**Hand-over after the visit to the façade contractor**

They wash walls and windows on buildings up to 50 m high. Rope crews are slow, and a hose from the ground is often impossible. They want a remote-controlled six-rotor drone that carries its own water and washes the wall. With their partner firms we expect to sell 600 a year.

**Work**
- 30 L (30 kg) of water aboard, sprayed at 8 L/min and 15 bar at the nozzle.
- One battery charge must lift a full tank to 50 m, spray it out and bring the drone back.
- It must run on the pack they already own: 51.8 V, 22 Ah, 168 x 93 x 278 mm, 7 kg.
- The nozzle must stay at least 0.9 m clear of the propeller tips. The jet must aim anywhere from level to straight down, and swing through that range within 2 s.

**Size and handling**
- Ready to fly, spray gear aside: at most 3.0 m long and 3.0 m wide over the propellers. Standing height is at most 850 mm.
- For the van it must pack down without tools to a floor space of 1.5 x 1.5 m. Loose items may travel separately.
- Two people lift it, so at most 45 kg with battery and an empty tank.
- It takes off from roofs, and must not tip on a 15° slope with a full tank.

**Conditions**
- It works outdoors in its own spray, with mild detergent in the water. The electronics must survive that.
- A damaged drive must be exchangeable on site with hand tools and no soldering.

**Cost**
- Factory cost should stay under 5,000 euros without the battery. They compared us with a second rope crew, so price matters more to them than looks.

The designer's answer:

**1. What one washing flight asks**
- Spraying takes 30 / 8 = 3.75 min.
- I budget 34.2 kg dry. With water that is 64.2 kg, or 10.7 kgf a rotor.
- Hover with a full tank takes about 9,000 W: 9,000 / 51.8 = 174 A. Using 80 % of the pack gives 17.6 Ah / 174 A = 6.1 min, so 2.3 min remain for climb and descent.
- The worst arm load is 260 N, one rotor at full thrust.

**2. Large propellers, so that the battery lasts**
- I choose 864 mm propellers. With 762 mm, induced power rises by 864 / 762, or 13 %, and flight time falls to about 5.4 min.
- Rotors stand at (0, ±914) and (±886, ±492), so neighbours are at least 981 mm apart and their tips clear by 117 mm.
- A regular hexagon of 981 mm pitch would push the front rotor 67 mm forward and take that from the nozzle's clearance.

**3. The tank stands between the arms, not under them**
- The tank is 493 mm high and its underside is 240 mm above the floor, over the pump. Hung under a central hub, it would lift the arm axes to about 761 mm and the blade bolts to 885 mm, over the height limit.
- So two 20 x 50 rails run fore and aft, 316 mm apart. The tank drops between them and rests on its shoulders. Arm axes lie at 552 mm.
- The battery hangs upright behind the tank, on the same rails.

**4. Two dry boxes carry the arms**
- Each hub is a pair of 3 mm plates above and below the rails, with three arms. Bulkhead, foam walls and a gasketed cover close it. Leads enter from below through grommets, or through rails and arms.
- The arm sockets are 6061-T6 with a 3.5 mm wall. With 2.5 mm I estimate up to 226 MPa at their mouths, too much for 6063. At 1.5 times that load, usual for aircraft, it would be 339 MPa against the alloy's 310. The root's shank bends the wall there, so the stress falls at least as fast as the wall thickens: 226 x 2.5 / 3.5 = 161 MPa, or 242 at 1.5 times the load. The bore thins the middle of each side to 3 mm; even with 3 mm all round it would be 226 x 2.5 / 3 = 188 MPa, or 282 at 1.5 times the load. This is still to be tested.

**5. A fold that flies on its faces, not on its pin**
- The longest arm bends its fold with 260 N x 0.658 m = 171 N·m.
- A plain hinge would take this across its 11 mm tongue: 171 / 0.011 = 15.5 kN. Instead two 48 mm faces butt together and a union collar, M50 x 1.5, draws them shut. At full thrust, 171 / 0.024 = 7.1 kN stops them tipping about the rim, and full contact takes about three times that; a hand preloads the collar to less, so any gap there, and what it adds to the thread's load, must be worked out and then tested.
- The 6 mm dowel carries only the folded arm. It sits 16 mm off the axis, so the leads pass through the middle.
- The collar opens by hand in about seven turns, then slides back.
- The arm is a 40 x 37 carbon tube. Where it leaves the knuckle it sees 260 x 557 / 1,683 mm³ = 86 MPa.

**6. One drive, one removable pod**
- Clamp, controller, motor and lamp form one unit on the tube's end. Its power leads end in single-pole plugs that pass the fold, and its signal lead plugs into a header, so nothing is soldered on site.
- Direct drive needs no reducer. In hover, 1,500 W x 0.9 / 298 rad/s = 4.5 N·m, against 5.2 rated. At 26 kgf it needs 4.5 x 26 / 11 = 10.6 N·m against a 10.5 peak, so the last of the thrust is missed: the controller must cap the torque at the peak, which leaves 26 x 10.5 / 10.6 = 25.8 kgf.
- Two 6001 bearings, 28 mm apart between centres, carry a 12 mm shaft.
- The blades are filled nylon and fold on bushed M6 bolts. A strap ties the bolts' upper ends.

**7. Water, and a lance that clears the rotors**
- A plunger pump gives 8 L/min at 18 bar, leaving 3 bar for the line. Its unloader opens at 20 bar and a relief valve at 22.
- A fixed nozzle under the nose would lie behind the front propeller's tip. A 1.9 m carbon tube puts the nozzle 1.07 m ahead of it.
- Lance, holder, water and nozzle need about 2.6 N·m at the pivot. The servo gives 10 N·m rated, and its worm holds the lance. A slip clutch yields at 22 N·m if the drone lands on it.
- A rotary union feeds the pivot. The lance plugs in and is held by a thumb screw.

**8. Current paths**
- Each motor draws 103 A at most, through 120 A plugs. All six together would exceed the pack's plug, so the flight controller holds the sum to 400 A; the plug bears 500 A for short peaks.
- Battery leads are 25 mm². The trunk to the front hub, in the left rail, is 16 mm² and carries half the current. Signals run in the right rail.

**9. Feet wide enough for a roof**
- Two bent 25 mm tubes put the feet 516 mm apart. Two crossbars tie them and carry the pump deck.

**10. Where tooling pays at 600 a year**
- The cost aim decides the controller case. It is needed 3,600 times, and milling it would start from a 0.7 kg billet, so it gets a casting die.
- It also decides the frame: sawn profiles and laser-cut plates, with no large moulded structure. Both hubs share the upper plate, bulkhead and board, and one extrusion gives three socket lengths.

**Making**
- Extruded or sawn, then drilled and in part milled: rails, sockets, motor mounts, runners, valve bracket, lance holder.
- Laser-cut, some bent: plates, shelves, lids, blade hubs and straps, battery bay.
- Turned: roots, knuckles, collars, motor bases, bells, shafts, lance fittings.
- Moulded: blades, covers, nose housing, tees, lenses, tank caps.
- Rotomoulded: the HDPE tank, with spin-welded necks and blind bosses, so that no fixing screw pierces its wall.
- Bought: battery, motor parts, controllers, pump, valves, servo, carbon tubes, avionics.

**Assembly**
1. Build valve set, nose, yoke and pods aside; run the pods on the bench.
2. Join lower plates and rails; add sockets with roots, then yoke, nose and valves.
3. Fit boards and bulkheads, then close with the upper plates.
4. Add legs, crossbars and pump deck.
5. Drop in the tank; hang the battery bay.
6. Fit knuckles, collars and tubes. Draw each pod's leads through its arm and plug them in through the hatch.
7. Fit avionics, covers, blades, hoses and lance, and the battery last.

For service, a pod's plugs are reached by taking off the cover and the avionics shelf.

**Check against the brief**
- 30 L: not shown yet. I estimate 30.4 L up to the filler lips, which lie 14 mm below the tank's roof, but a moulded wall about 0.6 mm too thick would take up the spare 0.4 L. The first tank must be measured, and made taller if it falls short. A tank 12 mm lower would hold 29.9 L up to its roof, but only 29.4 L up to the lips. The 12 mm add 850 cm² x 1.2 cm = 1.0 L.
- 8 L/min at 15 bar: pump and nozzle are rated for it; line loss to be tested.
- One tank on one charge: 6.1 min calculated, or 6.1 x (64.2 / 69)^1.5 = 5.5 min if the dry mass reaches 39 kg. That still leaves about 1.7 min for climb and descent; to be tested.
- Their battery: the bay is made to its size. Whether the pack gives 174 A steadily and 400 A in peaks isn't shown; the buyer must be asked for its rating.
- Nozzle clearance: met, 1.07 m against 0.9 m with the lance level and more as it dips.
- Aim: the pivot turns from level to straight down in 90 / 60 = 1.5 s, which meets the 2 s. A level jet is missed, since the long thin tube droops and the pivot can't lift it above level. The pivot must sit lower and turn up past level by the droop and by the drone's forward lean against the jet's push, both still to be worked out.
- Open size: met, 2,692 x 2,636 mm within 3,000 x 3,000.
- Height: met, about 765 mm; the limit is 850.
- Packed: met, about 1.25 m each way, under 1.5 m, with lance and battery off; collars, thumb screw and strap nuts turn by hand.
- Lifting mass: met. The budget is 34.2 kg; the pieces may add up to 39 kg of the 45 allowed, which would cost flight time.
- 15° slope: met. Even with the centre of mass at arm height, it tips at atan(258 / 552) = 25°.
- Spray and detergent: to be tested.
- Drive exchange: met, with hand tools and no soldering: two pinch screws and two lock screws free the pod, and its leads unplug.
- Cost: not costed, so staying under 5,000 euros isn't shown; that takes a priced parts list before release. The casting die, shared hub parts and sawn profiles serve it.

**Trade-offs**
- The collars have no catch; a greased O-ring and a firm hand keep them tight, so they belong on the pre-flight list. A loose one lets its arm fold in flight, so each needs a catch that stops it turning and opens by hand. Its form and place are still to be worked out: it must leave the collar's way back free and, at the front, clear the lance holder.
- The motor leads have no fuses of their own; the battery has one. It must pass 400 A, which can burn a shorted motor lead, so each motor needs its own fuse on the hub's board, which is full and has yet to make room for three.
- With the lance level, its holder passes only 1 mm below the front collar, and its tube 3 mm below the front motor clamp. If the tube swings, it may touch there. The lower pivot must widen both gaps, yet keep its yoke clear of the camera.

**Open points**
- Not in the model yet, and no release without them: collar catches, motor fuses, lance pivot.
- Also needed before release: a priced parts list, the pack's current rating and the first tank's measured volume.

design.py (build123d, millimetres) builds the pieces and their assembly, and ends with product, the parts list, where each made piece names the folder of its shop programs. Its other words: bodies: what moves as one, the first standing still; joins: how the copies of a body hold; joints: a tree, each at 0 in the pose drawn; stops: copies that meet at the end of a range; couples: gears, screws, belts and cables; cables: drawn only; order: each copy with the way it comes from, and how far; show: about six seconds of the product at work; carries: the load of its use; yearly: how many are made in a year; spec: the ratings, loads, sizes and flows of such a product; drives: what moves each axis; tools: tool points with their payload; balances: it walks, flies, swims or balances. Part 1 of 4:

FILE: design.py
"""Six-rotor building washing drone: folding arms, a 30 L drop-in tank, a pump, a valve set and a 2 m lance that pitches."""

import functools
import math
from collections import namedtuple

from build123d import *


# ---- Rotor layout
ARM_Z = 552
SIDE_X, SIDE_Y, END_Y, SWEEP = 886, 492, 914, 8
FRONT_REACH, REAR_REACH, END_REACH = 568, 658, 443  # from a fold to its rotor
SIDE_FOLD, END_FOLD = 98, 92
Arm = namedtuple("Arm", "name x y heading reach side fold spin blades")
ARMS = [
    Arm("front", 0, -END_Y, -90, END_REACH, 1, END_FOLD, 1, -7),
    Arm("front left", SIDE_X, -SIDE_Y, -SWEEP, FRONT_REACH, 1, SIDE_FOLD, -1, 73),
    Arm("rear left", SIDE_X, SIDE_Y, SWEEP, REAR_REACH, -1, SIDE_FOLD, 1, 103),
    Arm("rear", 0, END_Y, 90, END_REACH, 1, END_FOLD, -1, -21),
    Arm("rear right", -SIDE_X, SIDE_Y, 180 - SWEEP, REAR_REACH, 1, SIDE_FOLD, 1, 69),
    Arm("front right", -SIDE_X, -SIDE_Y, 180 + SWEEP, FRONT_REACH, -1, SIDE_FOLD, -1, 116),
]

# ---- Rails and hubs (a hub's y runs outward from the drone's middle, its z from the arm axes)
RAIL_X, RAIL_W, RAIL_H, RAIL_L, RAIL_WALL, RAIL_RIB = 158, 20, 50, 716, 1.6, (9, 7)
RAIL_SCREWS_Y, RAIL_SLOT_Y, RAIL_SLOT = (268, 343), 304, (44, 26)
ANTENNA_Y = 284
PLATE_T, PLATE_IN, PLATE_NOSE = 3, 260, 431
PLATE_PLAN = [(168, PLATE_IN), (168, 413), (98, PLATE_NOSE)]
DECK = RAIL_H / 2 + PLATE_T
BULKHEAD_Y, BULKHEAD_T, BULKHEAD_TABS, TAB_W = 266, 2, (-105, 0, 105), 20
GROMMET_HOLE, BATTERY_HOLE, DECK_LEADS = 11, 14, [(-110, 277), (-130, 277)]  # leads enter a hub only from below
SOCKET_W, SOCKET_R, SOCKET_WALL, SOCKET_PAD = 46, 9, 3.5, 14
SIDE_SOCKET_IN, END_SOCKET_IN = 824, 572  # from the rotor
SIDE_BOLTS, END_BOLT = (738, 809), 558  # from the rotor
BOARD_Y, BOARD_Z, BOARD_SIZE, BOARD_T = 294, -19, (190, 48), 2.4
BOARD_HOLES = [(x, y) for x in (-90, 90) for y in (-19, 19)]
BOARD_SOCKETS_X, BOARD_PINS_Y, DRIVE_PITCH, DRIVE_PIN = (-44, 0, 44), 5, 15, 4
DRIVE_SOCKET, DRIVE_SOCKET_FACE, DRIVE_PLUG_D, DRIVE_PLUG_L = (29, 22, 14), 16, 12, 18  # one pole a plug, so that a finished lead passes the fold
TERMINAL_X, TERMINALS_Y, TERMINAL, TERMINAL_H, TERMINAL_TURN = 76, (12, -10), 16, 13, 20  # plus, minus; the lugs point away from the bulkhead
TERMINAL_PINS, TERMINAL_HOLE = [(2.54 * (i - 2.5), 2.54 * (j - 2.5)) for i in range(6) for j in range(6)], 1.475  # a press-fit pin field
PALM_T, BARREL_D, BARREL_END, BATTERY_LEAD_D, BATTERY_LEAD_R = 2.5, 11, 30, 10, 31
BOARD_SIGNALS = [(-22, 19), (22, 8), (22, 19)]
BOARD_AUX, BOARD_LINKS = [(-54, -18), (-8, -17), (53, -17)], [(-22, -17), (22, -17)]
NOSE_SCREWS = [(x, y) for x in (-36, 36) for y in (277, 345)]
NOSE_LEADS, UPPER_WINDOW = [(-20, 327), (20, 327)], (48, 352)
HATCH_Y, HATCH, SHELF, SHELF_T = 298, (198, 54), (224, 60), 2  # the board comes out through this hatch, under the avionics shelf
SHELF_SCREWS = [(x, y) for x in (-106, 106) for y in (280, 312)]
AVIONICS_Y, AVIONICS_X, AVIONICS_Z = 300, 76, DECK + SHELF_T
RIB_Y, RIB, RIB_R, RIB_T = 333, (238, 137), 12, 1.4  # a cover's rib stands on a gasket round all openings of the upper plate
COVER_GASKET_W, COVER_GASKET_T, COVER_GASKET_SQUEEZE = 6, 3, 1
SEAL_T, RAIL_SEAL, SOCKET_SEAL, SOCKET_SEAL_AT = 12, (RAIL_W, 54), (60, 54), 841  # foam walls, bedded in sealant, from rail to side socket and on to the end socket

# ---- Covers: plan of the wall, and roof facets by three corners each
COVER_BASE, COVER_WALL, COVER_R, COVER_DRAFT, COVER_STEP = -24, 2.5, 9, 1.5, 254
FRONT_PLAN = [(0, 220), (166, 220), (174, 246), (174, 421), (100, 437), (0, 437)]
FRONT_ROOF = [((0, 220, 98), (70, 220, 98), (0, 302, 85)), ((70, 220, 98), (174, 220, 71), (174, 330, 54)), ((0, 302, 85), (90, 302, 85), (0, 425, 53)),
              ((85, 302, 83), (174, 412, 41), (100, 425, 52)), ((0, 425, 53), (90, 425, 53), (0, 437, 39))]
REAR_PLAN = [(0, 240), (172, 240), (205, 360), (197, 421), (100, 437), (0, 437)]
REAR_ROOF = [((0, 240, 99), (40, 240, 99), (0, 320, 89)), ((40, 240, 99), (172, 240, 63), (200, 420, 37)), ((0, 320, 89), (60, 320, 89), (0, 425, 52)),
             ((0, 425, 52), (90, 425, 52), (0, 437, 39))]
BROW_Y, BROW_Z, BROW_R = 424, 43, 300  # the crease over the front arm
BAND_X, BAND_Y, BAND_RISE = (138, 164), 262, 2  # raised bands on the rear cover, beside the battery
COVER_SCREWS = [(side * x, y) for side in (-1, 1) for x, y in ((132, 292), (112, 413))]
COVER_END, POSTS = FRONT_PLAN[-1][1], [(-90, 424), (90, 424)]
POST_T, POST_BACK = 8, 9

# ---- Fold (x runs outward from the butt faces)
FOLD_D, FOLD_PLAY, CABLE_BORE, CABLE_FLARE, FOLD_BORE, FOLD_WEB = 48, 0.15, 18, 1.5, 34, 14
PIVOT_Y, TONGUE_R, TONGUE_H, TONGUE_BEVEL, PIN_D, PIN_L = 16, 8, 11, 4, 6, 28
PIN_PRESS = 0.03  # holes for dowels are reamed this much under size
FOLD_WASHER, FOLD_WASHER_SQUEEZE = (6.2, 13.5, 2), 0.4  # one on each side of the tongue; their friction, 5 N m, keeps a folded arm folded
SPIGOT_L, SHOULDER_L, SHANK_L, SHANK_BORE, SHANK_SCREWS, SHANK_SIDE_SCREWS = 30, 3, 65, 28, (15, 47), (12, 31)
ROOT_L = SPIGOT_L + SHOULDER_L
# The collar is a union nut: it screws onto the root, and its cone draws the knuckle against the butt face. It stops short of the root's shoulder
COLLAR_D, COLLAR_L, COLLAR_X, COLLAR_THREAD_L, COLLAR_TRAVEL = 56, 78, 1 - SPIGOT_L, 12, 41
LOCK_D, LOCK_PITCH, LOCK_X, RELIEF_L = 50, 1.5, (-27, -18), 3  # M50 x 1.5, greased
CONE_X, CONE_ANGLE = 36, 30
O_RING, O_RING_X, O_RING_GROOVE = (43.5, 2.5), 31, 3.4  # greased; it seals the collar and brakes it against shaking loose
KNUCKLE_L, TAIL_D, TUBE_SEAT = 101, 45, 36
TUBE_SCREW_X, STOP_SCREW_X = 66, COLLAR_X + COLLAR_L + COLLAR_TRAVEL + 3.5
TUBE_D, TUBE_BORE, TUBE_END, LAMP_TUBE = 40, 37, 9, (31, 50)  # the lamp has a tube of its own, so that a pod comes off its arm in one piece

# ---- Drive pod (origin where the rotor's axis meets the arm's)
MOUNT_X, MOUNT_D, MOUNT_BORE, MOUNT_SEAT, TABLE_Z = (-52, 42), 48, 38, TUBE_D + 0.1, 23
LUG_X, LUG_W, LUG_Z, LUG_SLANT, LUG_R, SLIT = (-34, 24), 18, -36, 10, 5, 2
PINCH_X, PINCH_Z, LOCK_SCREWS_X = (-26, 0), -29, (-34, 36)
CASE_X, CASE_W, CASE_TOP, CASE_WALL, CASE_FLOOR, FLANGE_T, LID_T = (-88, 42), 52, 48, 2.5, 3.5, 3, 2
CASE_SCREWS = [(x, y) for x in (-42, 2) for y in (-17, 17)]
LID_SCREWS = [(-82, y) for y in (-20, 20)]
LEAD_SLOT_X, LEAD_SLOT = 20, (20, 22)
CONTROLLER_X, CONTROLLER, PHASE_SOCKET_X, PHASE_PLUG = -41, (72, 40, 12), -63, (12, 26, 7.6)
BASE_Z, BASE_D, BASE_T, BASE_TOP = CASE_TOP + LID_T, 84, 6, 88
MOTOR_SCREWS = [(x, y) for x in (-19, 19) for y in (-31, 31)]
PHASE_LEADS, LEAD_HOLE = [(31, y) for y in (-9, 0, 9)], 6  # far from their plug, for slack to lift the motor by
SHAFT_D, BEARING_D, BEARING_W, UPPER_BEARING_Z = 12, 28, 8, 78  # bearing 6001 2RS C3
BEARING_PRESS = 0.025  # the bearings drop into a base heated to 130 deg C, with retaining compound; the fit alone holds to 95
SHAFT_PLAY, SHAFT_SHORT = 0.02, 0.3  # the shaft slides in, and its screw clamps both inner rings and their spacer
STATOR_D, STATOR_BORE, STATOR_Z, STATOR_H, TEETH, POLES = 96, 36, 62, 20, 24, 28
BELL_D, YOKE_BORE, RING_Z, BELL_Z, BELL_TOP, SHAFT_SEAT = 104, 100, (57, 87), 89, 96, 13
VENTS, VENT_R, VENT_W, VENT_ARC = 8, 37, 14, 14
HUB_T, PIVOT_X, ROOT_R, ROOT_T, WASHER_T, STRAP_T = 8, 32, 20, 10, 1.6, 3
ROOT_WEB, ROOT_RIM, ROOT_RAMP = 6, 4, 10  # the root is cored out between its rim and the boss round the eye
BLADE_BUSH_D, BLADE_BUSH_L, EYE_D = 10, 14, 14  # the bolt is tight on this bush; the blade's moulded-in eye turns on it
DISC_SPRING = (10.2, 20, 0.5, 1.15)  # bore, across, thick, free height; it works at 0.8, half way to flat
HUB_SCREWS = [(x * (PIVOT_X - ROOT_R - 3.5), y) for x in (-1, 1) for y in (-11, 11)]  # their heads stop the blades
BLADE_Z = BELL_TOP + HUB_T + WASHER_T + ROOT_T / 2
SPRING_Z, STRAP_Z = BLADE_Z + ROOT_T / 2 + WASHER_T, BELL_TOP + HUB_T + BLADE_BUSH_L
# 34 x 16 inch blade (11 kgf at 2850 rpm, 26 kgf at 4300), a row each 23.5 mm: leading and trailing edge, angle, thickness, the two edges' thickness, droop
BLADE_FROM, BLADE_STEP = 24, 23.5
BLADE_ROWS = [(ROOT_R, ROOT_R, 0, ROOT_WEB, ROOT_WEB, ROOT_WEB, 0), (20.5, 23, 8, 6, 4.6, 4, 0), (23, 31, 15, 6, 2.4, 1.6, 0), (26, 39, 18.5, 5.4, 1.8, 1.2, 0), (28, 43, 20, 5, 1.6, 1.2, 0.2), (28, 43, 19.5, 4.7, 1.5, 1.2, 0.5),
              (27, 41, 18.3, 4.4, 1.4, 1.2, 1), (26, 38, 16.7, 4.1, 1.4, 1.2, 1.6), (24.5, 35, 15.1, 3.8, 1.3, 1.1, 2.3), (23, 32, 13.8, 3.5, 1.3, 1.1, 3.1), (21.5, 29, 12.7, 3.2, 1.2, 1.1, 4), (20, 26, 11.7, 3, 1.2, 1, 5),
              (18, 23.5, 10.9, 2.7, 1.2, 1, 6.1), (16, 21, 10.2, 2.4, 1.1, 1, 7.3), (13, 19, 9.6, 2.1, 1.1, 1, 8.6), (8.5, 17, 9, 1.8, 1, 1, 10), (1, 15, 8.5, 1.4, 1, 1, 11.5)]
LENS_D, LENS_L, LENS_WALL, LAMP_D, LAMP_T = 45, 22, 2.2, 39, 1.6
LENS_RIBS, LENS_RIB_L = 10, 15

# ---- Landing gear (y from the middle between the legs)
GEAR_Y, LEG_D, LEG_WALL, LEG_R = -20, 25, 1.5, 55
LEG_SPAN, LEG_KNEE_Z, FOOT_X, FOOT_Y, FOOT_Z, HUMP = 220, 430, 258, (185, 396), 17, (237, 112, 102)
LINER_D, LINER_HEAD, LINER_SPIGOT, LINER_CHEEK, LINER_SCREWS_Z, LEG_SCREW = 36, 7, 45, 48, (-13, 13), 24
LINER_SLOT, LINER_SPOT = RAIL_W + 0.1, (11, 1)  # the liner's fork takes the rail between two cheeks
CRUSH_D, SMALL_CRUSH_D = 8, 6  # sleeves keep bolts from crushing sockets, rails, runners and crossbars
RAIL_UNDER = ARM_Z - RAIL_H / 2
LEG_TOP = RAIL_UNDER - LINER_HEAD
LEG_HALF = [(RAIL_X, LEG_SPAN, LEG_TOP), (RAIL_X, LEG_SPAN, LEG_KNEE_Z), (FOOT_X, FOOT_Y[1], FOOT_Z), (FOOT_X, FOOT_Y[0], FOOT_Z), HUMP]
LEG_PATH = [*LEG_HALF, *[(x, -y, z) for x, y, z in LEG_HALF[::-1]]]
SLEEVE_D, SLEEVE_L, SLEEVE_Y = 34, 100, 262
TEE_Z, TEE_WALL, TEE_L, TEE_REACH, TEE_GAP, TEE_SCREWS = 235, 3, 46, 40, 0.3, [(22, -16.5), (22, 16.5), (-20.5, 0)]
BAR_D, BAR_WALL, BAR_R, BAR_KNEE_X, BAR_Z = 16, 1.5, 64, 122, 221
LEG_WAY = (Vector(LEG_HALF[1]) - Vector(LEG_HALF[2])).normalized()
TEE_AT = Vector(LEG_HALF[2]) + LEG_WAY * ((TEE_Z - FOOT_Z) / LEG_WAY.Z)
BAR_Y = TEE_AT.Y - ((BAR_KNEE_X - TEE_AT.X) * LEG_WAY.X + (BAR_Z - TEE_Z) * LEG_WAY.Z) / LEG_WAY.Y  # the bar's ends meet the legs square
BAR_WAY = (Vector(BAR_KNEE_X, BAR_Y, BAR_Z) - TEE_AT).normalized()
BAR_END = TEE_AT + BAR_WAY * (LEG_D / 2 + 0.5) - Vector(0, BAR_Y, BAR_Z)
BAR_PATH = [(-BAR_END.X, BAR_END.Y, BAR_END.Z), (-BAR_KNEE_X, 0, 0), (BAR_KNEE_X, 0, 0), tuple(BAR_END)]
RUNNER_X, RUNNER_W, RUNNER_WALL = 92, 15, 1.5
PUMP_Z, PUMP_PLATE_T, PUMP_PLATE_Y, PUMP_PLATE_BOLTS = BAR_Z - BAR_D / 2, 2, (-225, 14), (-205, -8)
PUMP_AT, METER_AT, RADAR_AT = (-49, -90), (66, -10), (0, -182)
PUMP_SCREWS = [(x, y) for x in (-22, 22) for y in (-30, 30)]
METER_SCREWS, RADAR_SCREWS = [(0, -12), (0, 12)], [(-26, 0), (26, 0)]

# ---- Tank (origin in the middle of its shoulder, which lies on the rails)
TANK_Y, TANK_Z, TANK_WALL = -92, ARM_Z + RAIL_H / 2, 3
TANK_UP_X, TANK_UP_Y, TANK_TOP, TANK_UP_R = 186, (-122, 118), 156, 14
TANK_LOW_X, TANK_LOW_Y, TANK_CHINE, TANK_SUMP, TANK_LOW_R = 144, (-112, 106), -312, -337, 24
PANEL_X, PANEL_Z, PANEL_RISE = 80, (30, 144), (2, 10)  # the raised panel on the front shoulder: how far it stands out, forward and up
NECK_AT, NECK_TILT, NECK_D, NECK_H, NECK_MOUTH, NECK_PITCH = (143, 0, 136), 30, 96, 27, 82, 3
PAD_H, NECK_PILOT = 2.5, 86  # the threaded necks are spin-welded on
OUTLET_D, OUTLET_PITCH, OUTLET_H, OUTLET_PILOT, OUTLET_BORE = 45, 2, 14, 24, 18  # M45 x 2
OUTLET_X, STRAINER_TURN = 9, 15  # the strainer hangs 10 clear of the pump, and its barb is turned toward the flow meter
CLIPS_Y, CLIP_Z, CLIP, CLIP_T, CLIP_L, CLIP_HOLE, CLIP_WASHER = (-69, 69), -66, 25, 2, 30, 8.5, (5.3, 15, 2)  # wide holes take up the moulding's scatter
BOSS_D, BOSS_L, BOSS_FLANGE, INSERT = 16, 12, (24, 2), (5, 9)  # blind bosses, spin-welded, so that no screw opens the wall
FRONT_INSERTS = [(-74, -123), (74, -123)]
CAP_D, CAP_H, CAP_WALL, CAP_RIBS = 108, 25, 3, 18
GASKET_SEAT, GASKET_D, GASKET_T, GASKET_SQUEEZE = (92, 2), 92.2, 3, 0.9
VENT_D, OUTLET_GASKET, OUTLET_GASKET_T, OUTLET_SQUEEZE = 6, (28, 42), 2, 0.4

# ---- Battery bay, 168 x 93 (origin in its middle, level with the top of the rails)
BAY_Y, BATTERY, BATTERY_Z = 161, (168, 93, 278), -234
SHEET_T, BEND_R, HANGER_X, HANGER_W, HANGER_FOOT = 2, 2, 86, 90, 58
HANGER_SCREWS_Y, PAD, PAD_R, PAD_T, PAD_SQUEEZE, TRAY_LIP = (-30, 30), (124, 84), 6, 4, 1, 24
GUIDE_X, GUIDE_Z, FLARE_L, FLARE_ANGLE = 68, (-203, -24), 18, 25  # wings on the hangers lead the battery down, from flared tabs
TRAY_SCREWS = [(x, y) for x in (-70, 70) for y in (-28, 28)]
STRAP_W, STRAP_STUD_X, STRAP_END = 25, 105, 118

# ---- Nose housing, camera and valve set
NOSE_W, NOSE_Y, NOSE_H, NOSE_WALL = 130, (PLATE_IN, 378), 52, 2.5
CAMERA_Y, CAMERA_SCREWS, CAMERA_LAMPS_X = 380, [(-20, 369), (20, 369)], (-36, 36)
NOSE_FLOOR_LEADS, SERVO_LEAD = [(0, 369), (3, 283)], (-44, -14)
BRACKET_Y, BRACKET, BRACKET_L, BRACKET_WALL = 311, 100, 104, 4
BRACKET_TOP = ARM_Z - DECK - NOSE_H
VALVE_AT = (-15, -325, 289)
MANIFOLD_X, MANIFOLD_W, GALLERY_D, SEAT_D, SEAT_OFFSET, GAUGE_X, LANCE_PORT_Z = (-45, 63), 34, 6, 5, 10.5, 36, 8.5
VALVE_BOLTS, COIL_SCREWS_Y, COIL_LEAD = [(16, 11.5), (-16, -11.5)], (-12, 12), (12, 13)
SOLENOID_H, PLUNGER_D, PLUNGER_LIFT = BRACKET_TOP - BRACKET - VALVE_AT[2] - MANIFOLD_W / 2, 10, 2
COCK_L, COCK_STEM, GAUGE_AT = 54, 17, (GAUGE_X, -31, -49)
G14, G18 = (13.157, 1.337), (9.728, 0.907)  # ISO 228 pipe threads G1/4 and G1/8

# ---- Lance (origin on its pivot; it points to -y)
LANCE_AT, LANCE_POSE = (0, -447, 508), 1
YOKE_W, YOKE_H, YOKE_WALL, YOKE_Y, YOKE_WEB_Y = 50, 35, 3, (-21, 67), 12
HOLDER, HOLDER_WALL, HOLDER_Y, PLUG, BLOCK_END, GUIDE_L = 30, 2, (-193, -18), 25.8, -48, 16
HOLDER_SCREWS_Y, HOLDER_SCREWS_Z = (-185, -27), (-8.5, 8.5)
SERVO, SERVO_SCREWS, SERVO_SHAFT, SERVO_BORE_L = (47, 65, 30), [(-12, -10.5), (-12, 10.5), (43, -10.5), (43, 7)], 12, 9
TRUNNION_D, BUSH_D = 12, 14
UNION_D, UNION_X, UNION_PORT, STAY_Y, STAY_T = 24, (-46, -81), (-72, 18, 0), 24, 4  # the rotary union's housing is stayed to the yoke
LANCE_D, LANCE_WALL, LANCE_L = 10, 1, 1900
LANCE_THREAD, LANCE_SPIGOT, LANCE_SEAT, CROSS_PIN = 10, 25, 12, (4, 28)  # the nozzle's thread is M10 x 1
LANCE_PLUG_L, LANCE_CATCH = 16, (4, 4.2, 8)  # the lance plugs in; a thumb screw enters a groove (place, width, floor)
LANCE_NOSE, LANCE_RING, LANCE_RING_AT = (9, 8), (6.5, 1.5), 12.5  # the plug's nose is thinner, so that its O-ring passes the screw's hole untouched

WINDOW_R = 8
UP, DOWN = (0, 0, 1), (0, 0, -1)
LOW = (Align.CENTER, Align.CENTER, Align.MIN)
HIGH = (Align.CENTER, Align.CENTER, Align.MAX)


# ======== Features that many pieces share

Bore = namedtuple("Bore", "at along d depth thread pitch", defaults=(0, 0))  # thread: how deep it is tapped
COARSE = {3: 0.5, 4: 0.7, 5: 0.8, 6: 1, 8: 1.25}


def facing(at, way):
    return Location(Plane(origin=at, z_dir=way))


def rod(at, along, d, length, mode=Mode.ADD):
    with Locations(facing(at, along)):
        Cylinder(d / 2, length, align=LOW, mode=mode)


def core_size(hole):
    return round((hole.d - (hole.pitch or COARSE[hole.d])) * 20) / 20 if hole.thread else hole.d


def drill(holes):
    for hole in holes:
        if hole.thread < hole.depth:
            rod(hole.at, hole.along, core_size(hole), hole.depth, Mode.SUBTRACT)
        if hole.thread:
            rod(hole.at, hole.along, hole.d, hole.thread, Mode.SUBTRACT)


def half_section(points, axis=Axis.Z):
    """The face that is revolved, from (radius, place along the axis)."""
    plane, swap = (Plane.XZ, 1) if axis == Axis.Z else (Plane.XY, -1)
    with BuildSketch(plane) as sketch:
        Polygon(*[p[::swap] for p in points], align=None)
    return sketch.sketch


def groove(span, floor, d, axis=Axis.X):
    """Cuts a groove into a round of diameter d, down to diameter floor."""
    revolve(half_section([(across / 2, place) for across, way in ((floor, 1), (d + 2, -1)) for place in span[::way]], axis), axis, mode=Mode.SUBTRACT)


def window(plane, size, radius=WINDOW_R, at=(0, 0)):
    with BuildSketch(plane) as sketch:
        with Locations(at):
            RectangleRounded(*size, radius)
    return sketch.sketch


def both_sides(points):
    return [*points, *[(-x, y) for x, y in points[::-1] if x]]


def folded_strip(points, plane):
    """The section of a bent sheet along its middle line."""
    with BuildSketch(plane) as sketch:
        with BuildLine():
            FilletPolyline(*points, radius=BEND_R + SHEET_T / 2)
        trace(line_width=SHEET_T)
    return sketch.sketch


def bent_tube(points, d, wall, radius):
    with BuildPart() as tube:
        with BuildLine() as path:
            FilletPolyline(*points, radius=radius)
        with BuildSketch(Plane(origin=points[0], z_dir=Vector(points[1]) - Vector(points[0]))):
            Circle(d / 2)
            Circle(d / 2 - wall, mode=Mode.SUBTRACT)
        sweep(path=path.wire())
    return tube.part


def faceted(facets, radius, inset=0):
    """A body bounded by facets (point, outward normal) and their mirror images, all edges rounded; with inset, the room inside a wall."""
    mirrored = [((-p[0], p[1], p[2]), (-n[0], n[1], n[2])) for p, n in facets if abs(n[0]) > 1e-6]
    with BuildPart() as body:
        Box(2000, 2000, 2000)
        for point, normal in [*facets, *mirrored]:
            split(bisect_by=Plane(origin=point, z_dir=normal).offset(-radius), keep=Keep.BOTTOM)
        offset(amount=radius - inset)
    return body.part


def roof(a, b, c):
    normal = (Vector(b) - Vector(a)).cross(Vector(c) - Vector(a)).normalized()
    return a, tuple(normal if normal.Z > 0 else -normal)


def pod_place(arm):
    return Pos(arm.x, arm.y, ARM_Z) * Rot(0, 0, arm.heading)


def on_side_arm(distance, side=1):
    """A point of a hub's plan on a side arm's axis, that far from the rotor."""
    return side * (SIDE_X - distance * math.cos(math.radians(SWEEP))), SIDE_Y - distance * math.sin(math.radians(SWEEP))


def shank_screws(reach):
    """Distances from the rotor of the screws that draw a socket's pads onto the root's shank, from above and from below."""
    return [reach + ROOT_L + x for x in SHANK_SCREWS]


def through_bolts(reach):
    """Distances from the rotor of the bolts that pass both plates and the socket, behind the shank."""
    return [END_BOLT] if reach == END_REACH else [s for s in SIDE_BOLTS if s not in shank_screws(reach)]


def in_plates(s, reach):
    return reach == END_REACH or s in SIDE_BOLTS


def off_terminal(side, y, distance=0):
    """A point of a hub's plan on the axis of a terminal's lug."""
    return side * (TERMINAL_X + distance * math.cos(math.radians(TERMINAL_TURN))), BOARD_Y + y + distance * math.sin(math.radians(TERMINAL_TURN))


# ======== Frame

PLATE_BOLTS = [*[on_side_arm(s, side) for s in SIDE_BOLTS for side in (-1, 1)], *[(0, END_Y - s) for s in (*shank_screws(END_REACH), END_BOLT)]]
BATTERY_LEADS = [off_terminal(-1, y, BARREL_END + BATTERY_LEAD_R) for y in TERMINALS_Y]
PLATE_SCREWS = [(side * RAIL_X, y) for side in (-1, 1) for y in RAIL_SCREWS_Y]
RAIL_TAPS_Y = [*[way * y for way in (-1, 1) for y in RAIL_SCREWS_Y], *[TANK_Y + y for y in CLIPS_Y], *[BAY_Y + y for y in HANGER_SCREWS_Y]]
RAIL_HOLES = [
    *[Bore((0, y, way * RAIL_H / 2), (0, 0, -way), 5, RAIL_RIB[1] + 3, RAIL_RIB[1] + 2) for y in RAIL_TAPS_Y for way in (-1, 1)],
    *[Bore((0, -ANTENNA_Y, way * RAIL_H / 2), (0, 0, -way), 6, RAIL_RIB[1] + 3, RAIL_RIB[1] + 2) for way in (-1, 1)],
    *[Bore((RAIL_W / 2, GEAR_Y + way * LEG_SPAN, z), (-1, 0, 0), CRUSH_D + 0.2, RAIL_W) for way in (-1, 1) for z in LINER_SCREWS_Z],
]


def rail_section():
    with BuildSketch(Plane.XZ) as section:
        RectangleRounded(RAIL_W, RAIL_H, 2)
        RectangleRounded(RAIL_W - 2 * RAIL_WALL, RAIL_H - 2 * RAIL_WALL, 0.6, mode=Mode.SUBTRACT)
        with Locations(*[(0, way * (RAIL_H - RAIL_RIB[1] - 0.5) / 2) for way in (-1, 1)]):
            RectangleRounded(RAIL_RIB[0], RAIL_RIB[1] - 0.5, 0.8)  # ribs for the screws
    return section.sketch


def rail_slots():  # the trunk cables leave here
    return [window(Plane.YZ.offset(-RAIL_W / 2), RAIL_SLOT, at=(way * RAIL_SLOT_Y, 0)) for way in (-1, 1)]


def make_side_rail():
    with BuildPart() as rail:
        extrude(rail_section(), RAIL_L / 2, both=True)
        for slot in rail_slots():
            extrude(slot, RAIL_WALL + 1, mode=Mode.SUBTRACT)
        drill(RAIL_HOLES)
    return rail.part


def plate_sketch():
    with BuildSketch() as plate:
        Polygon(*both_sides(PLATE_PLAN), align=None)
        fillet(plate.vertices(), 4)
        with Locations(*PLATE_SCREWS):
            Circle(5.5 / 2, mode=Mode.SUBTRACT)
        with Locations(*PLATE_BOLTS):
            Circle(6.6 / 2, mode=Mode.SUBTRACT)
        with Locations(*POSTS):
            Circle(4.5 / 2, mode=Mode.SUBTRACT)
        with Locations(*[(x, BULKHEAD_Y) for x in BULKHEAD_TABS]):
            Rectangle(TAB_W + 0.3, BULKHEAD_T + 0.3, mode=Mode.SUBTRACT)
    return plate.sketch


CLINCH_D, COVER_NUT_D = 8.8, 5.4
LOWER_PLATE_HOLES = [*[Bore((x, BOARD_Y + y, PLATE_T), DOWN, 4.2, PLATE_T) for x, y in BOARD_HOLES], Bore((*PLATE_BOLTS[-1], PLATE_T), DOWN, CLINCH_D, PLATE_T)]  # for press-in standoffs and a press-in nut
UPPER_PLATE_HOLES = [*[Bore((x, y, PLATE_T), DOWN, COVER_NUT_D, PLATE_T) for x, y in COVER_SCREWS], *[Bore((x, y, PLATE_T), DOWN, 3, PLATE_T, PLATE_T) for x, y in SHELF_SCREWS]]


def make_lower_plate():
    with BuildPart() as plate:
        extrude(plate_sketch(), PLATE_T)
        with BuildSketch():
            with Locations(*NOSE_SCREWS):
                Circle(4.5 / 2)
            with Locations((RAIL_X, ANTENNA_Y)):
                Circle(6.6 / 2)
            with Locations(*NOSE_LEADS, *DECK_LEADS):
                Circle(GROMMET_HOLE / 2)
        extrude(amount=PLATE_T, mode=Mode.SUBTRACT)
        drill(LOWER_PLATE_HOLES)
    return plate.part


def make_rear_lower_plate():
    with BuildPart() as plate:
        extrude(plate_sketch(), PLATE_T)
        with BuildSketch():
            with Locations(*BATTERY_LEADS):
                Circle(BATTERY_HOLE / 2)
        extrude(amount=PLATE_T, mode=Mode.SUBTRACT)
        drill(LOWER_PLATE_HOLES)
    return plate.part


def make_upper_plate():
    with BuildPart() as plate:
        extrude(plate_sketch(), PLATE_T)
        with BuildSketch():  # windows over the plugs and the terminals
            with Locations(*[(side * UPPER_WINDOW[0], UPPER_WINDOW[1]) for side in (-1, 1)]):
                RectangleRounded(56, 34, 8)
            with Locations((0, HATCH_Y)):
                RectangleRounded(*HATCH, 5)
        extrude(amount=PLATE_T, mode=Mode.SUBTRACT)
        drill(UPPER_PLATE_HOLES)
    return plate.part


def make_avionics_shelf():
    with BuildPart() as shelf:
        with BuildSketch():
            with Locations((0, HATCH_Y)):
                RectangleRounded(*SHELF, 5)
            with Locations(*SHELF_SCREWS):
                Circle(3.4 / 2, mode=Mode.SUBTRACT)
        extrude(amount=SHELF_T)
    return shelf.part


def make_bulkhead():
    with BuildPart() as wall:
        with BuildSketch():
            Rectangle(2 * RAIL_X - RAIL_W - 0.4, RAIL_H)
            with Locations(*[(x, 0) for x in BULKHEAD_TABS]):
                Rectangle(TAB_W, 2 * DECK - 0.6)
        extrude(amount=BULKHEAD_T)
    return wall.part


def make_rail_seal():
    with BuildPart() as seal:
        Box(*RAIL_SEAL, SEAL_T, align=LOW)
    return seal.part


def make_socket_seal():
    with BuildPart() as seal:
        Box(*SOCKET_SEAL, SEAL_T, align=LOW)
    return seal.part


def rib_plan(wider, z=0):
    return window(Plane.XY.offset(z), [v + wider for v in RIB], RIB_R + wider / 2, (0, RIB_Y))


def make_cover_gasket():
    with BuildPart() as gasket:
        extrude(rib_plan(COVER_GASKET_W), COVER_GASKET_T)
        extrude(rib_plan(-COVER_GASKET_W), COVER_GASKET_T, mode=Mode.SUBTRACT)
    return gasket.part


def cover_wall(z):
    """The y of a cover's end wall, outside, at that height."""
    return COVER_END - (z - COVER_BASE) * math.tan(math.radians(COVER_DRAFT))


POST_FACE = [(cover_wall(z) - COVER_WALL - 0.02 - POSTS[0][1], z) for z in (-RAIL_H / 2, 0, RAIL_H / 2)]  # it leans with the cover's wall
POST_HOLES = [*[Bore((0, way * RAIL_H / 2, POST_T / 2), (0, -way, 0), 4, 12, 9) for way in (-1, 1)], Bore((POST_FACE[1][0] + 0.1, 0, POST_T / 2), (-1, 0, 0), 4, 12, 9)]


def post_sketch():
    with BuildSketch() as side:
        Polygon((-POST_BACK, -RAIL_H / 2), POST_FACE[0], POST_FACE[2], (-POST_BACK, RAIL_H / 2), align=None)
    return side.sketch


def make_cover_post():
    with BuildPart() as post:
        extrude(post_sketch(), POST_T)
        drill(POST_HOLES)
    return post.part


def socket_section():
    with BuildSketch(Plane.YZ) as section:
        RectangleRounded(SOCKET_W, RAIL_H, SOCKET_R)
        RectangleRounded(SOCKET_W - 2 * SOCKET_WALL, RAIL_H - 2 * SOCKET_WALL, SOCKET_R - SOCKET_WALL, mode=Mode.SUBTRACT)
        Rectangle(SOCKET_PAD, RAIL_H - 1)  # four pads carry the root's shank
        Rectangle(SOCKET_W - 1, SOCKET_PAD)
        Circle(TUBE_D / 2, mode=Mode.SUBTRACT)
    return section.sketch


def socket_length(reach):
    return (END_SOCKET_IN if reach == END_REACH else SIDE_SOCKET_IN) - reach - ROOT_L


def socket_holes(reach):
    upright = [Bore((reach + ROOT_L - s, 0, RAIL_H / 2), DOWN, d, RAIL_H) for places, d in ((shank_screws(reach), 6.6), (through_bolts(reach), CRUSH_D + 0.2)) for s in places]
    return upright + [Bore((-x, SOCKET_W / 2, 0), (0, -1, 0), 6.6, SOCKET_W) for x in SHANK_SIDE_SCREWS if reach == FRONT_REACH]


def make_socket(reach):
    with BuildPart() as socket:
        extrude(socket_section(), -socket_length(reach))
        drill(socket_holes(reach))
    return socket.part


def make_front_socket():
    return make_socket(FRONT_REACH)


def make_rear_socket():
    return make_socket(REAR_REACH)


def make_end_socket():
    return make_socket(END_REACH)


def make_distribution_board():
    with BuildPart() as board:
        with BuildSketch():
            RectangleRounded(*BOARD_SIZE, 3)
            with Locations(*BOARD_HOLES):
                Circle(3.2 / 2, mode=Mode.SUBTRACT)
            with Locations(*[(x, BOARD_PINS_Y) for x in BOARD_SOCKETS_X]):
                with GridLocations(DRIVE_PITCH, 0, 2, 1):
                    Circle(DRIVE_PIN / 2, mode=Mode.SUBTRACT)
            with Locations(*[Pos(side * TERMINAL_X, y) * Rot(0, 0, side * TERMINAL_TURN) for side in (-1, 1) for y in TERMINALS_Y]):
                with Locations(*TERMINAL_PINS):
                    Circle(TERMINAL_HOLE / 2, mode=Mode.SUBTRACT)
        extrude(amount=BOARD_T)
    return board.part


# ======== Covers and nose housing

def cover_facets(front, inset):
    plan, slope = FRONT_PLAN if front else REAR_PLAN, math.tan(math.radians(COVER_DRAFT))
    walls = [((*a, COVER_BASE), (b[1] - a[1], a[0] - b[0], slope * math.dist(a, b))) for a, b in zip(plan, plan[1:])]
    return faceted([*walls, *[roof(*corners) for corners in (FRONT_ROOF if front else REAR_ROOF)], ((0, 0, COVER_BASE - 30), DOWN)], COVER_R, inset)


def cover_bands(inset):
    with BuildPart() as bands:
        with BuildSketch(Plane.XY.offset(COVER_BASE - 1)):
            with Locations(*[(side * sum(BAND_X) / 2, BAND_Y - 25) for side in (-1, 1)]):
                RectangleRounded(BAND_X[1] - BAND_X[0] - 2 * inset, 50 - 2 * inset, 4 - inset)
        extrude(amount=130, taper=0.6)
        add(cover_facets(False, inset - BAND_RISE), mode=Mode.INTERSECT)
    return bands.part


@functools.cache
def cover_body(front, inset=0):
    with BuildPart() as body:
        add(cover_facets(front, inset))
        if front:
            with Locations((0, BROW_Y + BROW_R, BROW_Z - inset)):
                Cone(BROW_R + inset, BROW_R + inset + 8, 25, align=LOW, mode=Mode.SUBTRACT)
        else:
            add(cover_bands(inset))
    return body.part


def cover_rib():
    tip = DECK + COVER_GASKET_T - COVER_GASKET_SQUEEZE
    with BuildPart() as rib:
        extrude(rib_plan(RIB_T, tip), 75, taper=-0.5)
        extrude(rib_plan(-RIB_T, tip), 75, taper=0.5, mode=Mode.SUBTRACT)
    return rib.part


@functools.cache
def cover_notches():
    """What the rails and the three sockets take from a cover's skirt."""
    top = RAIL_H / 2 + 0.5
    with BuildPart() as notches:
        for (x, y), turn in [(on_side_arm(700, side), side * SWEEP) for side in (-1, 1)] + [((0, PLATE_NOSE), 90)]:
            with BuildSketch(Plane.XY.offset(top)):
                with Locations((x, y)):
                    Rectangle(70, SOCKET_W + 1, rotation=turn)
            extrude(amount=-60, taper=-2)
        with BuildSketch(Plane.XY.offset(top)):
            with Locations((0, COVER_STEP - 25)):
                Rectangle(500, 50)
        extrude(amount=-60, taper=-5)
    return notches.part


@functools.cache
def cover_wells(bore):
    """The screw wells: their bosses, or the hollows in them."""
    with BuildPart() as wells:
        with Locations(*[(x, y, DECK + COVER_WALL * bore) for x, y in COVER_SCREWS]):
            Cone(*((5, 6.5) if bore else (7, 8.5)), 70, align=LOW)
            if bore:
                Cylinder(4.5 / 2, COVER_WALL, align=HIGH)
    return wells.part


COVER_HOLES = [Bore((x, COVER_END, 0), (0, -1, 0), 4.5, 5) for x, _ in POSTS]


def make_cover(front, drilled=True):
    with BuildPart() as cover:
        add(cover_body(front))
        add(cover_body(front, COVER_WALL) - cover_wells(False) - cover_rib(), mode=Mode.SUBTRACT)
        split(bisect_by=Plane.XY.offset(COVER_BASE))
        add(cover_notches(), mode=Mode.SUBTRACT)
        add(cover_wells(True), mode=Mode.SUBTRACT)
        drill(COVER_HOLES if drilled else [])
    return cover.part


def make_front_cover():
    return make_cover(True)


def make_rear_cover():
    return make_cover(False)


def nose_body(inset=0):
    with BuildPart() as body:
        with BuildSketch():
            with Locations((0, sum(NOSE_Y) / 2)):
                RectangleRounded(NOSE_W - 2 * inset, NOSE_Y[1] - NOSE_Y[0] - 2 * inset, 14 - inset)
        extrude(amount=inset - NOSE_H, taper=1.5)
        fillet(body.edges().group_by(Axis.Z)[0], 4 - inset)
    return body.part


def nose_bores():
    with BuildPart() as bores:
        with Locations(*[(x, y, -NOSE_H) for x, y in NOSE_SCREWS]):
            Cone(2.9, 2.3, NOSE_H, align=LOW)
    return bores.part


NOSE_HOLES = [Bore((SERVO_LEAD[0], NOSE_Y[1], SERVO_LEAD[1]), (0, -1, 0), 6, 5)]  # the servo's lead


def make_nose_housing(drilled=True):
    with BuildPart() as housing:
        add(nose_body())
        add(nose_body(NOSE_WALL), mode=Mode.SUBTRACT)
        for x, y in NOSE_SCREWS:  # pillars round the long screws, each tied to the wall
            with BuildSketch(Plane.XY.offset(NOSE_WALL - NOSE_H)):
                with Locations((math.copysign((abs(x) + NOSE_W / 2 - 2.4) / 2, x), y)):
                    Rectangle(NOSE_W / 2 - 2.4 - abs(x), 2)
            extrude(amount=20, taper=0.6)
            with Locations((x, y, 1 - NOSE_H)):
                Cone(5.4, 4.6, NOSE_H - 1, align=LOW)
        add(nose_bores(), mode=Mode.SUBTRACT)
        drill([Bore((x, y, -NOSE_H), UP, d, NOSE_WALL + 0.1) for places, d in ((CAMERA_SCREWS, 3.4), (NOSE_FLOOR_LEADS, 6)) for x, y in places])
        drill(NOSE_HOLES if drilled else [])
    return housing.part


# ======== Folds

def socket_depth(angle):
    """How deep the root is slotted, so that the knuckle's tongue stops on the slot's floor at that angle."""
    return TONGUE_R * math.tan(math.radians(angle / 2))


def tongue_sketch(way):
    """A hinge tongue's plan; it points along way (+1 or -1) from the butt face."""
    with BuildSketch() as tongue:
        with BuildLine():
            Polyline((way * TONGUE_R, PIVOT_Y), (way * TONGUE_R, PIVOT_Y - TONGUE_BEVEL), (way * TONGUE_BEVEL, PIVOT_Y - TONGUE_R), (0, PIVOT_Y - TONGUE_R), (0, PIVOT_Y + TONGUE_R))
            RadiusArc((0, PIVOT_Y + TONGUE_R), (way * TONGUE_R, PIVOT_Y), way * TONGUE_R)
        make_face()
    return tongue.sketch


def tongue_waste(way):
    """All that lies past the butt face beside the tongue."""
    with BuildSketch() as waste:
        with Locations((way * 10, 0)):
            Rectangle(20, 60)
        add(tongue_sketch(way), mode=Mode.SUBTRACT)
    return waste.sketch


SPIGOT_R, SHANK_R = (FOLD_D - FOLD_PLAY) / 2, TUBE_D / 2 - 0.1
ROOT_OUTSIDE = [(SHANK_R - 1, -ROOT_L - SHANK_L), (SHANK_R, 1 - ROOT_L - SHANK_L), (SHANK_R, -ROOT_L), (COLLAR_D / 2, -ROOT_L), (COLLAR_D / 2, -SPIGOT_L),
                (LOCK_D / 2, -SPIGOT_L), (LOCK_D / 2, LOCK_X[1] - 1), (SPIGOT_R, LOCK_X[1]), (SPIGOT_R, TONGUE_R)]
ROOT_INSIDE = [(SHANK_BORE / 2, -ROOT_L - SHANK_L), (SHANK_BORE / 2, -FOLD_WEB), (CABLE_BORE / 2, -FOLD_WEB), (CABLE_BORE / 2, -2 * CABLE_FLARE), (CABLE_BORE / 2 + CABLE_FLARE, 0), (CABLE_BORE / 2 + CABLE_FLARE, TONGUE_R)]
ROOT_SLOT_W, PIN_RECESS, KNUCKLE_EYE = TONGUE_H + 2 * (FOLD_WASHER[2] - FOLD_WASHER_SQUEEZE), 8, PIN_D + 0.1
ROOT_RELIEF, ROOT_RELIEF_D = (-SPIGOT_L, LOCK_X[0]), LOCK_D - 2.4


def root_holes(angle):
    ways = [(x, (0, 0, way)) for x in SHANK_SCREWS for way in (-1, 1)] + [(x, (0, way, 0)) for x in SHANK_SIDE_SCREWS for way in (-1, 1) if angle == SIDE_FOLD]
    return [Bore((-ROOT_L - x, -SHANK_R * way[1], -SHANK_R * way[2]), way, 6, 7, 7) for x, way in ways]


def make_root(angle):
    with BuildPart() as root:
        revolve(half_section([*ROOT_OUTSIDE, *ROOT_INSIDE[::-1]], Axis.X), Axis.X)
        groove(ROOT_RELIEF, ROOT_RELIEF_D, LOCK_D)
        extrude(tongue_waste(1), 30, both=True, mode=Mode.SUBTRACT)
        with Locations((-socket_depth(angle), 0, 0)):
            Box(30, 30, ROOT_SLOT_W, align=(Align.MIN, Align.MIN, Align.CENTER), mode=Mode.SUBTRACT)
        drill([*[Bore((0, PIVOT_Y, way * PIN_L / 2), (0, 0, way), PIN_RECESS, 12) for way in (-1, 1)], Bore((0, PIVOT_Y, 30), DOWN, PIN_D - PIN_PRESS, 60), *root_holes(angle)])
    return root.part


def make_side_root():
    return make_root(SIDE_FOLD)


def make_end_root():
    return make_root(END_FOLD)


def on_cone(radius, start=0):
    """The point of that radius on the cone by which the collar draws the knuckle."""
    return radius, CONE_X + (SPIGOT_R - radius) / math.tan(math.radians(CONE_ANGLE)) - start


KNUCKLE_OUTSIDE = [(SPIGOT_R, -TONGUE_R), on_cone(SPIGOT_R), on_cone(TAIL_D / 2), (TAIL_D / 2, KNUCKLE_L - 0.5), (TAIL_D / 2 - 0.5, KNUCKLE_L)]
KNUCKLE_INSIDE = [(TUBE_D / 2 + 0.55, KNUCKLE_L), (TUBE_D / 2 + 0.05, KNUCKLE_L - 0.5), (TUBE_D / 2 + 0.05, TUBE_SEAT), (FOLD_BORE / 2, TUBE_SEAT), (FOLD_BORE / 2, FOLD_WEB), (CABLE_BORE / 2, FOLD_WEB),
                  (CABLE_BORE / 2, 2 * CABLE_FLARE), (CABLE_BORE / 2 + CABLE_FLARE, 0), (CABLE_BORE / 2 + CABLE_FLARE, -TONGUE_R)]
KNUCKLE_GROOVE = (O_RING_X - O_RING_GROOVE / 2, O_RING_X + O_RING_GROOVE / 2)
KNUCKLE_RELIEF = (TONGUE_R + 0.5, 1.5, 4.5)  # depth, wall's place and corner radius of the room for the root's tongues
KNUCKLE_HOLES = [Bore((x, way * TAIL_D / 2, 0), (0, -way, 0), 4, 4, 4) for x in (STOP_SCREW_X, TUBE_SCREW_X) for way in (-1, 1)]  # their screws pin the bonded tube


def make_knuckle():
    depth, wall, corner = KNUCKLE_RELIEF
    with BuildPart() as knuckle:
        revolve(half_section([*KNUCKLE_OUTSIDE, *KNUCKLE_INSIDE], Axis.X), Axis.X)
        groove(KNUCKLE_GROOVE, O_RING[0], FOLD_D)
        extrude(tongue_waste(-1), 30, both=True, mode=Mode.SUBTRACT)
        with BuildSketch(Plane.YZ.offset(depth)):
            with Locations(*[(wall + 20, way * (TONGUE_H / 2 + 20)) for way in (-1, 1)]):
                RectangleRounded(40, 40, corner)
        extrude(amount=-20, mode=Mode.SUBTRACT)
        drill([Bore((0, PIVOT_Y, 30), DOWN, KNUCKLE_EYE, 60), *KNUCKLE_HOLES])
    return knuckle.part


COLLAR_OUTSIDE = [(COLLAR_D / 2 - 1, 0), (COLLAR_D / 2, 1), (COLLAR_D / 2, COLLAR_L - 16), (COLLAR_D / 2 - 2, COLLAR_L - 0.5), (COLLAR_D / 2 - 2.5, COLLAR_L)]
COLLAR_RELIEF, COLLAR_RELIEF_D, COLLAR_LIP = (COLLAR_THREAD_L, COLLAR_THREAD_L + RELIEF_L), LOCK_D + 0.5, TAIL_D + 0.2
COLLAR_INSIDE = [(LOCK_D / 2 + 0.8, 0), (LOCK_D / 2, 0.8), (LOCK_D / 2, COLLAR_RELIEF[0]), *[(COLLAR_RELIEF_D / 2, x) for x in COLLAR_RELIEF], (FOLD_D / 2, COLLAR_RELIEF[1]),
                 on_cone(FOLD_D / 2, COLLAR_X), on_cone(COLLAR_LIP / 2, COLLAR_X), (COLLAR_LIP / 2, COLLAR_L)]
COLLAR_GROOVES, COLLAR_GROOVE = (20, 52), (2, 0.6)
FLUTES, FLUTE_D, FLUTE_DEPTH, FLUTE_FROM = 12, 12, 1, 26  # a grip for wet hands
FLUTE_R = (COLLAR_D + FLUTE_D) / 2 - FLUTE_DEPTH


def make_lock_collar():
    with BuildPart() as collar:
        revolve(half_section([*COLLAR_OUTSIDE, *COLLAR_INSIDE[::-1]], Axis.X), Axis.X)
        for x in COLLAR_GROOVES:
            groove((x, x + COLLAR_GROOVE[0]), COLLAR_D - 2 * COLLAR_GROOVE[1], COLLAR_D)
        with BuildSketch(Plane.YZ.offset(FLUTE_FROM)):
            with PolarLocations(FLUTE_R, FLUTES, start_angle=180 / FLUTES):
                Circle(FLUTE_D / 2)
        extrude(amount=COLLAR_L, mode=Mode.SUBTRACT)
    return collar.part


def lead_slot():
    return window(Plane.XY, LEAD_SLOT, 4.5, (LEAD_SLOT_X, 0))


def make_tube(start, end, screws):
    with BuildPart() as tube:
        with BuildSketch(Plane.YZ.offset(start)):
            Circle(TUBE_D / 2)
            Circle(TUBE_BORE / 2, mode=Mode.SUBTRACT)
        extrude(amount=end - start)
        drill([Bore((x, -25, 0), (0, 1, 0), 4.2, 50) for x in screws])
    return tube.part


def make_arm_tube(reach):
    return make_tube(TUBE_SEAT - reach, TUBE_END, (TUBE_SCREW_X - reach, STOP_SCREW_X - reach, LOCK_SCREWS_X[0]))


def make_lamp_tube():
    return make_tube(*LAMP_TUBE, LOCK_SCREWS_X[1:])


# ======== Drive pods

def mount_section():
    with BuildSketch(Plane.YZ) as section:
        Circle(MOUNT_D / 2)
        with Locations((0, TABLE_Z)):
            Rectangle(MOUNT_D, 5, align=(Align.CENTER, Align.MIN), mode=Mode.SUBTRACT)
            Rectangle(MOUNT_D, TABLE_Z + 5, align=(Align.CENTER, Align.MAX))
        with Locations((0, LUG_Z / 2)):
            RectangleRounded(LUG_W, -LUG_Z, 2)
        Circle(MOUNT_BORE / 2, mode=Mode.SUBTRACT)
    return section.sketch


MOUNT_HOLES = [
    *[Bore((x, y, TABLE_Z), DOWN, 4, 18, 16) for x, y in CASE_SCREWS],
    *[Bore((x, way * MOUNT_D / 2, 0), (0, -way, 0), 4, 7, 6) for x in LOCK_SCREWS_X for way in (-1, 1)],
    *[Bore((x, -LUG_W / 2, PINCH_Z), (0, 1, 0), 5.5, LUG_W / 2) for x in PINCH_X],
    *[Bore((x, LUG_W / 2, PINCH_Z), (0, -1, 0), 5, LUG_W / 2 + 2, LUG_W / 2 + 1) for x in PINCH_X],
]


MOUNT_SEATS = [[(MOUNT_SEAT / 2 + 0.5, end), (MOUNT_SEAT / 2, end + way * 0.5), (MOUNT_SEAT / 2, stop), (MOUNT_BORE / 2 - 0.5, stop)] for end, way, stop in zip(MOUNT_X, (1, -1), (TUBE_END, LAMP_TUBE[0]))]
LUG_ENDS = [[(x, LUG_Z), (x + way * LUG_SLANT, -MOUNT_D / 2), (end + way, -MOUNT_D / 2)] for x, way, end in zip(LUG_X, (-1, 1), MOUNT_X)]

def make_motor_mount():
    with BuildPart() as mount:
        extrude(Pos(MOUNT_X[0], 0, 0) * mount_section(), MOUNT_X[1] - MOUNT_X[0], dir=(1, 0, 0))
        for seat in MOUNT_SEATS:
            revolve(half_section([*seat, (seat[-1][0], seat[0][1])], Axis.X), Axis.X, mode=Mode.SUBTRACT)
        for end in LUG_ENDS:
            with BuildSketch(Plane.XZ) as waste:
                Polygon(*end, (end[-1][0], LUG_Z), align=None)
                fillet(waste.vertices().sort_by_distance(end[1])[0], LUG_R)
            extrude(amount=LUG_W, both=True, mode=Mode.SUBTRACT)
        Box(200, SLIT, -LUG_Z, align=HIGH, mode=Mode.SUBTRACT)
        extrude(lead_slot(), 30, mode=Mode.SUBTRACT)
        drill(MOUNT_HOLES)
    return mount.part


def case_plan(inset=0, flange=False):
    with BuildSketch(Plane.XY.offset(CASE_TOP)) as plan:
        with Locations((sum(CASE_X) / 2, 0)):
            RectangleRounded(CASE_X[1] - CASE_X[0] - 2 * inset, CASE_W - 2 * inset, 6 - inset)
        if flange:
            Circle(BASE_D / 2 - 1)
    return plan.sketch


CASE_HOLES = [Bore((x, y, CASE_TOP), DOWN, 3, 10, 8) for x, y in LID_SCREWS]
CASE_SINK, CASE_H = 9, CASE_TOP - TABLE_Z
CASE_SUNK_HOLES = [Bore((x, y, TABLE_Z + CASE_FLOOR), DOWN, 4.5, CASE_FLOOR) for x, y in CASE_SCREWS]


def case_body():
    with BuildPart() as body:
        extrude(case_plan(), -CASE_H, taper=1.5)
        extrude(case_plan(flange=True), -FLANGE_T, taper=1.5)
    return body.part


def make_controller_case(drilled=True):
    with BuildPart() as case:
        add(case_body())
        extrude(case_plan(CASE_WALL), CASE_FLOOR - CASE_H, taper=2, mode=Mode.SUBTRACT)
        fillet(case.edges().filter_by_position(Axis.Z, TABLE_Z + CASE_FLOOR - 0.1, TABLE_Z + CASE_FLOOR + 0.1), 0.8)
        with Locations(*[(x, y, TABLE_Z + 1) for x, y in LID_SCREWS]):
            Cone(4.8, 4, CASE_H - 1, align=LOW)
        extrude(Pos(0, 0, TABLE_Z) * lead_slot(), CASE_FLOOR, taper=-3, mode=Mode.SUBTRACT)
        drill([Bore((x, y, CASE_TOP), DOWN, 4.5, FLANGE_T) for x, y in MOTOR_SCREWS])
        if drilled:
            drill([*CASE_HOLES, *CASE_SUNK_HOLES])
            with Locations(*[hole.at for hole in CASE_SUNK_HOLES]):
                Cone(0, CASE_SINK / 2, CASE_SINK / 2, align=HIGH, mode=Mode.SUBTRACT)
    return case.part


def make_controller_lid():
    with BuildPart() as lid:
        extrude(case_plan(flange=True), LID_T)
        extrude(window(Plane.XY.offset(CASE_TOP), (12, 30), 4, PHASE_LEADS[1]), LID_T, mode=Mode.SUBTRACT)
        for places, d in ((MOTOR_SCREWS, 4.5), (LID_SCREWS, 3.4), ([(0, 0)], 23)):
            drill([Bore((x, y, CASE_TOP), UP, d, LID_T) for x, y in places])
    return lid.part


BASE_OUTSIDE = [(BASE_D / 2 - 0.5, BASE_Z), (BASE_D / 2, BASE_Z + 0.5), (BASE_D / 2, BASE_Z + BASE_T), (20, BASE_Z + BASE_T), (20, STATOR_Z), (STATOR_BORE / 2 - 0.02, STATOR_Z),
                (STATOR_BORE / 2 - 0.02, BASE_TOP - 0.8), (STATOR_BORE / 2 - 0.8, BASE_TOP)]
SEAT_R, JOURNAL_R = (BEARING_D - BEARING_PRESS) / 2, (SHAFT_D - SHAFT_PLAY) / 2
BASE_INSIDE = [(SEAT_R + 0.5, BASE_Z), (SEAT_R, BASE_Z + 0.5), (SEAT_R, UPPER_BEARING_Z + BEARING_W), (12, UPPER_BEARING_Z + BEARING_W), (12, BASE_TOP)]
BASE_HOLES = [*[Bore((x, y, BASE_Z), UP, 4, BASE_T, BASE_T) for x, y in MOTOR_SCREWS], *[Bore((x, y, BASE_Z), UP, LEAD_HOLE, BASE_T) for x, y in PHASE_LEADS]]


def make_motor_base():
    with BuildPart() as base:
        revolve(half_section([*BASE_OUTSIDE, *BASE_INSIDE[::-1]]))
        drill(BASE_HOLES)
    return base.part


SPACER_D, SPACER_BORE, SPACER_L = BEARING_D - 0.1, 25, UPPER_BEARING_Z - BASE_Z - BEARING_W


def make_bearing_spacer():
    with BuildPart() as spacer:
        Cylinder(SPACER_D / 2, SPACER_L, align=LOW)
        Cylinder(SPACER_BORE / 2, SPACER_L, align=LOW, mode=Mode.SUBTRACT)
    return spacer.part


INNER_SPACER, INNER_SPACER_RIM = (SHAFT_D + 0.1, 16), (SPACER_BORE - 1, 8, 12)  # its rim centres it until the shaft is in


def make_inner_spacer():
    rim, start, end = INNER_SPACER_RIM
    with BuildPart() as spacer:
        Cylinder(INNER_SPACER[1] / 2, SPACER_L, align=LOW)
        rod((0, 0, start), UP, rim, end - start)
        Cylinder(INNER_SPACER[0] / 2, SPACER_L, align=LOW, mode=Mode.SUBTRACT)
    return spacer.part


BELL_OUTSIDE = [(YOKE_BORE / 2 - 0.5, RING_Z[1] - 4), (YOKE_BORE / 2 - 0.02, RING_Z[1] - 3.5), (YOKE_BORE / 2 - 0.02, RING_Z[1]), (BELL_D / 2, RING_Z[1]), (BELL_D / 2, BELL_Z + 1), (BELL_D / 2 - 1.5, BELL_Z + 2.5), (21, BELL_TOP)]
BELL_INSIDE = [(48, RING_Z[1] - 4), (48, BELL_Z), (SHAFT_SEAT / 2, BELL_Z), (SHAFT_SEAT / 2, BELL_TOP)]
BELL_HOLES = [Bore((x, y, BELL_TOP), DOWN, 4, BELL_TOP - BELL_Z, BELL_TOP - BELL_Z) for x, y in HUB_SCREWS]


def vent_sketch():
    with BuildSketch() as vent:
        SlotArc(Edge.make_circle(VENT_R, start_angle=-VENT_ARC / 2, end_angle=VENT_ARC / 2), VENT_W)
    return vent.sketch


def make_rotor_bell():
    with BuildPart() as bell:
        revolve(half_section([*BELL_OUTSIDE, *BELL_INSIDE[::-1]]))
        with BuildSketch(Plane.XY.offset(BELL_Z)):
            with PolarLocations(0, VENTS):
                add(vent_sketch())
        extrude(amount=BELL_TOP - BELL_Z, mode=Mode.SUBTRACT)
        drill(BELL_HOLES)
    return bell.part


SHAFT_HEAD = (16, 3)  # it is the blade hub's pilot too
SHAFT_END = BASE_Z + SHAFT_SHORT
SHAFT_OUTSIDE = [(JOURNAL_R - 0.5, SHAFT_END), (JOURNAL_R, SHAFT_END + 0.5), (JOURNAL_R, BELL_Z), (SHAFT_SEAT / 2 + 0.02, BELL_Z + 1), (SHAFT_SEAT / 2 + 0.02, BELL_TOP),
                 (SHAFT_HEAD[0] / 2 - 0.05, BELL_TOP), (SHAFT_HEAD[0] / 2 - 0.05, BELL_TOP + SHAFT_HEAD[1])]
SHAFT_HOLE = Bore((0, 0, SHAFT_END), UP, 5, 16, 13)


def make_rotor_shaft():
    with BuildPart() as shaft:
        revolve(half_section([(0, SHAFT_END), *SHAFT_OUTSIDE, (0, BELL_TOP + SHAFT_HEAD[1])]))
        drill([SHAFT_HOLE])
    return shaft.part


HUB_HOLES = [Bore((0, 0, HUB_T), DOWN, SHAFT_HEAD[0], HUB_T), *[Bore((way * PIVOT_X, 0, HUB_T), DOWN, 6, HUB_T, HUB_T) for way in (-1, 1)], *[Bore((x, y, HUB_T), DOWN, 4.5, HUB_T) for x, y in HUB_SCREWS]]


def make_blade_hub():
    with BuildPart() as hub:
        with BuildSketch():
            SlotCenterToCenter(2 * PIVOT_X, 26)
            RectangleRounded(34, 36, 5)
        extrude(amount=HUB_T)
        drill(HUB_HOLES)
    return hub.part
